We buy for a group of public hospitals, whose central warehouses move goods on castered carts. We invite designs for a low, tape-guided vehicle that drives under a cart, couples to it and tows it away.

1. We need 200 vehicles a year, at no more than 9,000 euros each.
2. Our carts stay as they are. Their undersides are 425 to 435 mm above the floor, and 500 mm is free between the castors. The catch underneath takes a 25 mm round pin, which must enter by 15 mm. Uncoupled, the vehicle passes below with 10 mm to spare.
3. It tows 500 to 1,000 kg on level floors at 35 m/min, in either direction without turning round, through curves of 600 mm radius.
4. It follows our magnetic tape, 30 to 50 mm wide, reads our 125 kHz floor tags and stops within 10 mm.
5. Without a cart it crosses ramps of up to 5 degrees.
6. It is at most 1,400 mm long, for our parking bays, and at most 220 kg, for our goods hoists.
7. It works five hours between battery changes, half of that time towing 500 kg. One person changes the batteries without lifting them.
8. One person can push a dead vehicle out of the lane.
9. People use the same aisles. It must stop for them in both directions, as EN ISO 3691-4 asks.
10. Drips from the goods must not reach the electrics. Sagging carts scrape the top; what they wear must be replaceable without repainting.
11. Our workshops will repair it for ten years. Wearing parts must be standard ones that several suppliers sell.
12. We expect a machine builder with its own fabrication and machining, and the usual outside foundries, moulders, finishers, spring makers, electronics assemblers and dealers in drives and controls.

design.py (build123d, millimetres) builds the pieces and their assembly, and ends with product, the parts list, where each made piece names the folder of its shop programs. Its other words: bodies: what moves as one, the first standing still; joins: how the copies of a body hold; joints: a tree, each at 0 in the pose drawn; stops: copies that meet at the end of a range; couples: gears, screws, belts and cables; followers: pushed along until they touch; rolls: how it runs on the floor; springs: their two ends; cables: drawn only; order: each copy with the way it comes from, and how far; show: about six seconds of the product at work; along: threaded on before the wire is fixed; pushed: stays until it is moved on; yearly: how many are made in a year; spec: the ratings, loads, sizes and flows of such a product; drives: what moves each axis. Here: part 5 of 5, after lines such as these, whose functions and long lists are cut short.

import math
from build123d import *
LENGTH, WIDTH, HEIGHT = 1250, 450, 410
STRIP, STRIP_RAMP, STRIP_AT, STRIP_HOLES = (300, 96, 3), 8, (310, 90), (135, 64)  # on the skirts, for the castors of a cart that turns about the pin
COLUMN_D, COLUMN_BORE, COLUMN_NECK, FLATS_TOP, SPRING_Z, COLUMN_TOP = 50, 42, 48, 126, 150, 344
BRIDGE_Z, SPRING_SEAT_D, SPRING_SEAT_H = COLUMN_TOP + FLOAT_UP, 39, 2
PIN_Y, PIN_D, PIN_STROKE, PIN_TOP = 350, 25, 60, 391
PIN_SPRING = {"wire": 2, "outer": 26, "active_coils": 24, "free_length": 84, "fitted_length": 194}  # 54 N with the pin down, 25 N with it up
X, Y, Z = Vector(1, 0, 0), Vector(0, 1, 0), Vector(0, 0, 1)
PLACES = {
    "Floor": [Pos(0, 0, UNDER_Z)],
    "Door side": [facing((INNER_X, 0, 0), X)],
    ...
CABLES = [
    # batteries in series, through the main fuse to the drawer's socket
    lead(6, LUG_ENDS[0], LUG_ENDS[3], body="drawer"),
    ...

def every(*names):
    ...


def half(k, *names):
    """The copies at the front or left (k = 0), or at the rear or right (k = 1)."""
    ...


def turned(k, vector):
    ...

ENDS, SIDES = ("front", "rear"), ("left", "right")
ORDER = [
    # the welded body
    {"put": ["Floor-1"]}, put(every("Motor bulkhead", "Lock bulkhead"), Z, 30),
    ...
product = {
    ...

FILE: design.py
    "couples": [{"follows": f"{side} motor", "drive": f"{side} wheel", "between": half(k, "Motor sprocket", "Wheel sprocket"), "belt": half(k, "Chain")[0]} for k, side in enumerate(SIDES)],
    "followers": [
        {"joint": "column", "between": ["Wear pad-1", "Lift cam-1"], "pushed": True},  # the spring presses the wheels on the floor until the cam takes them
        *[{"joint": f"{end} pin", "between": half(k, "Pin block", "Follower roller"), "toward": 1} for k, end in enumerate(ENDS)],
    ],
    "springs": [
        {"copy": "Drive spring-1", "from": ["column", [0, 0, SPRING_Z]], "to": ["frame", [0, 0, BRIDGE_Z + SPRING_SEAT_H]]},
        *[{"copy": copy, "from": [f"{ENDS[n // 2]} pin", list(place.position)], "to": ["frame", list(place.position + Z * PIN_SPRING["fitted_length"])]}
          for n, (copy, place) in enumerate(zip(every("Pin spring"), PLACES["Pin spring"]))],
    ],
    "rolls": {"along": [0, -1, 0], "wheels": [*[[f"{side} wheel", *half(k, "Tread")] for k, side in enumerate(SIDES)], *[[f"castor wheel {n}", f"Castor wheel-{n}"] for n in (1, 2, 3, 4)]]},
    "drives": [
        *[{"joint": f"{side} wheel", "by": half(k, "Gearmotor", "Gearmotor shaft"), "rated": 20, "peak": 40, "speed": 450, "brake": True} for k, side in enumerate(SIDES)],
        *[{"joint": f"{end} crank", "by": half(k, "Pin motor", "Pin motor shaft"), "rated": 10, "peak": 20, "speed": 120} for k, end in enumerate(ENDS)],
        {"joint": "lift cam", "by": every("Lift motor", "Lift motor shaft"), "rated": 35, "peak": 70, "speed": 60},
    ],
    # Battery rail, 24 V, 40 A: two 12 V 75 Ah batteries in series, the 40 A fuse in the drawer, its socket and plug, main switch, plus and minus terminals (10 mm2). No pole is on the body.
    # The charging socket (12.5 A) joins at the main switch's live pole, through a 20 A fuse of its own.
    # Motor rail, 24 V, 25 A (57 A for seconds), through two 80 A contactors in series: the two drivers (4 mm2 each) and the relay board (10 A).
    # Control rail, 24 V, 3.5 A, from the converter: safety controller with both encoders, contactor coils, key switch, PLC, radio and, through the signal trunks, both junction boxes.
    # Each gearmotor (12 A, 24 A peak): three phases and the Hall sensors from its driver, the brake (0.4 A) from the relay board, the encoder to the safety controller. The PLC gives each driver its speed.
    # Pin motors (2.4 A, 4.8 A peak, 8 A stalled): relay board (10 A plug, a 4 A blade fuse in a holder), a 1.5 mm2 trunk and a 12 A plug each; the junction boxes carry no motor's current.
    # Lift motor (4 A, a 5 A blade fuse in a holder): relay board. The PLC commands the board's four relays, and drops a motor that hasn't reached its switch in time.
    # A pin motor stops at the lower pin switch, and at its own park switch when the crank is up; the upper pin switch tells that the pin has found the cart's catch.
    # Safety controller, two channels each, through junction boxes and safety trunks: two stop buttons, the charging socket's pilot contact, two bumpers (all reset by hand) and two scanners' near zones.
    # It drops both contactors, whose mirror contacts it reads back, and with a third contact opens the brakes' supply, so that coasting motors can't hold them open; a suppressor diode lets the brakes close fast.
    # It reads each wheel's speed and direction from that motor's encoder, apart from PLC and drivers, and heeds the scanner that leads; that scanner's near zone is never muted.
    # Two of its safe outputs choose each scanner's field, through the safety trunk. Wide: 600 long, for 310 of stopping from 35 m/min with 500 kg in tow. Narrow, between a cart's castors: 480 wide, 150 long.
    # The scanners' far zone slows the vehicle below 6 m/min. Until the scanners are safety-rated, the safety controller holds it below 6 m/min on every run.
    # Key switch at push: the contactors stay open, and through their mirror contacts it opens both brakes, whatever else has tripped. With a flat battery the lift is wound up by hand.
    # Scanners' far zone, guide sensors, tag reader, pin and park switches, screen, buttons, lamps and sounder: junction box, signal trunk, PLC. Lift switches: PLC. Aerials: radio.
    # The lift stops at its upper switch; going down, it runs on for 1.6 s after the lower one, which leaves the cam clear of the yoke.
    "cables": CABLES,
    "order": ORDER,
    "show": [
        {"move": {"roll": 400}, "seconds": 1.2},
        {"move": {"front crank": 180, "rear crank": 180}, "seconds": 1},
        {"light": True, "seconds": 0.3},
        {"move": {"roll": 1000}, "seconds": 1.5},
        {"move": {"front crank": 360, "rear crank": 360}, "seconds": 1},
        {"move": {"lift cam": 180}, "seconds": 1.5},
    ],
    "spec": {
        "size": [LENGTH, WIDTH + 2 * STRIP[2], HEIGHT],
        "grams": 180000,
        "volts": 24,
        "loads": [{"on": pin, "newtons": 700, "way": [0, 1, 0], "at": turned(k, (0, -PIN_Y, PIN_TOP - 2))} for k, pin in enumerate(every("Tow pin"))],
    },
}
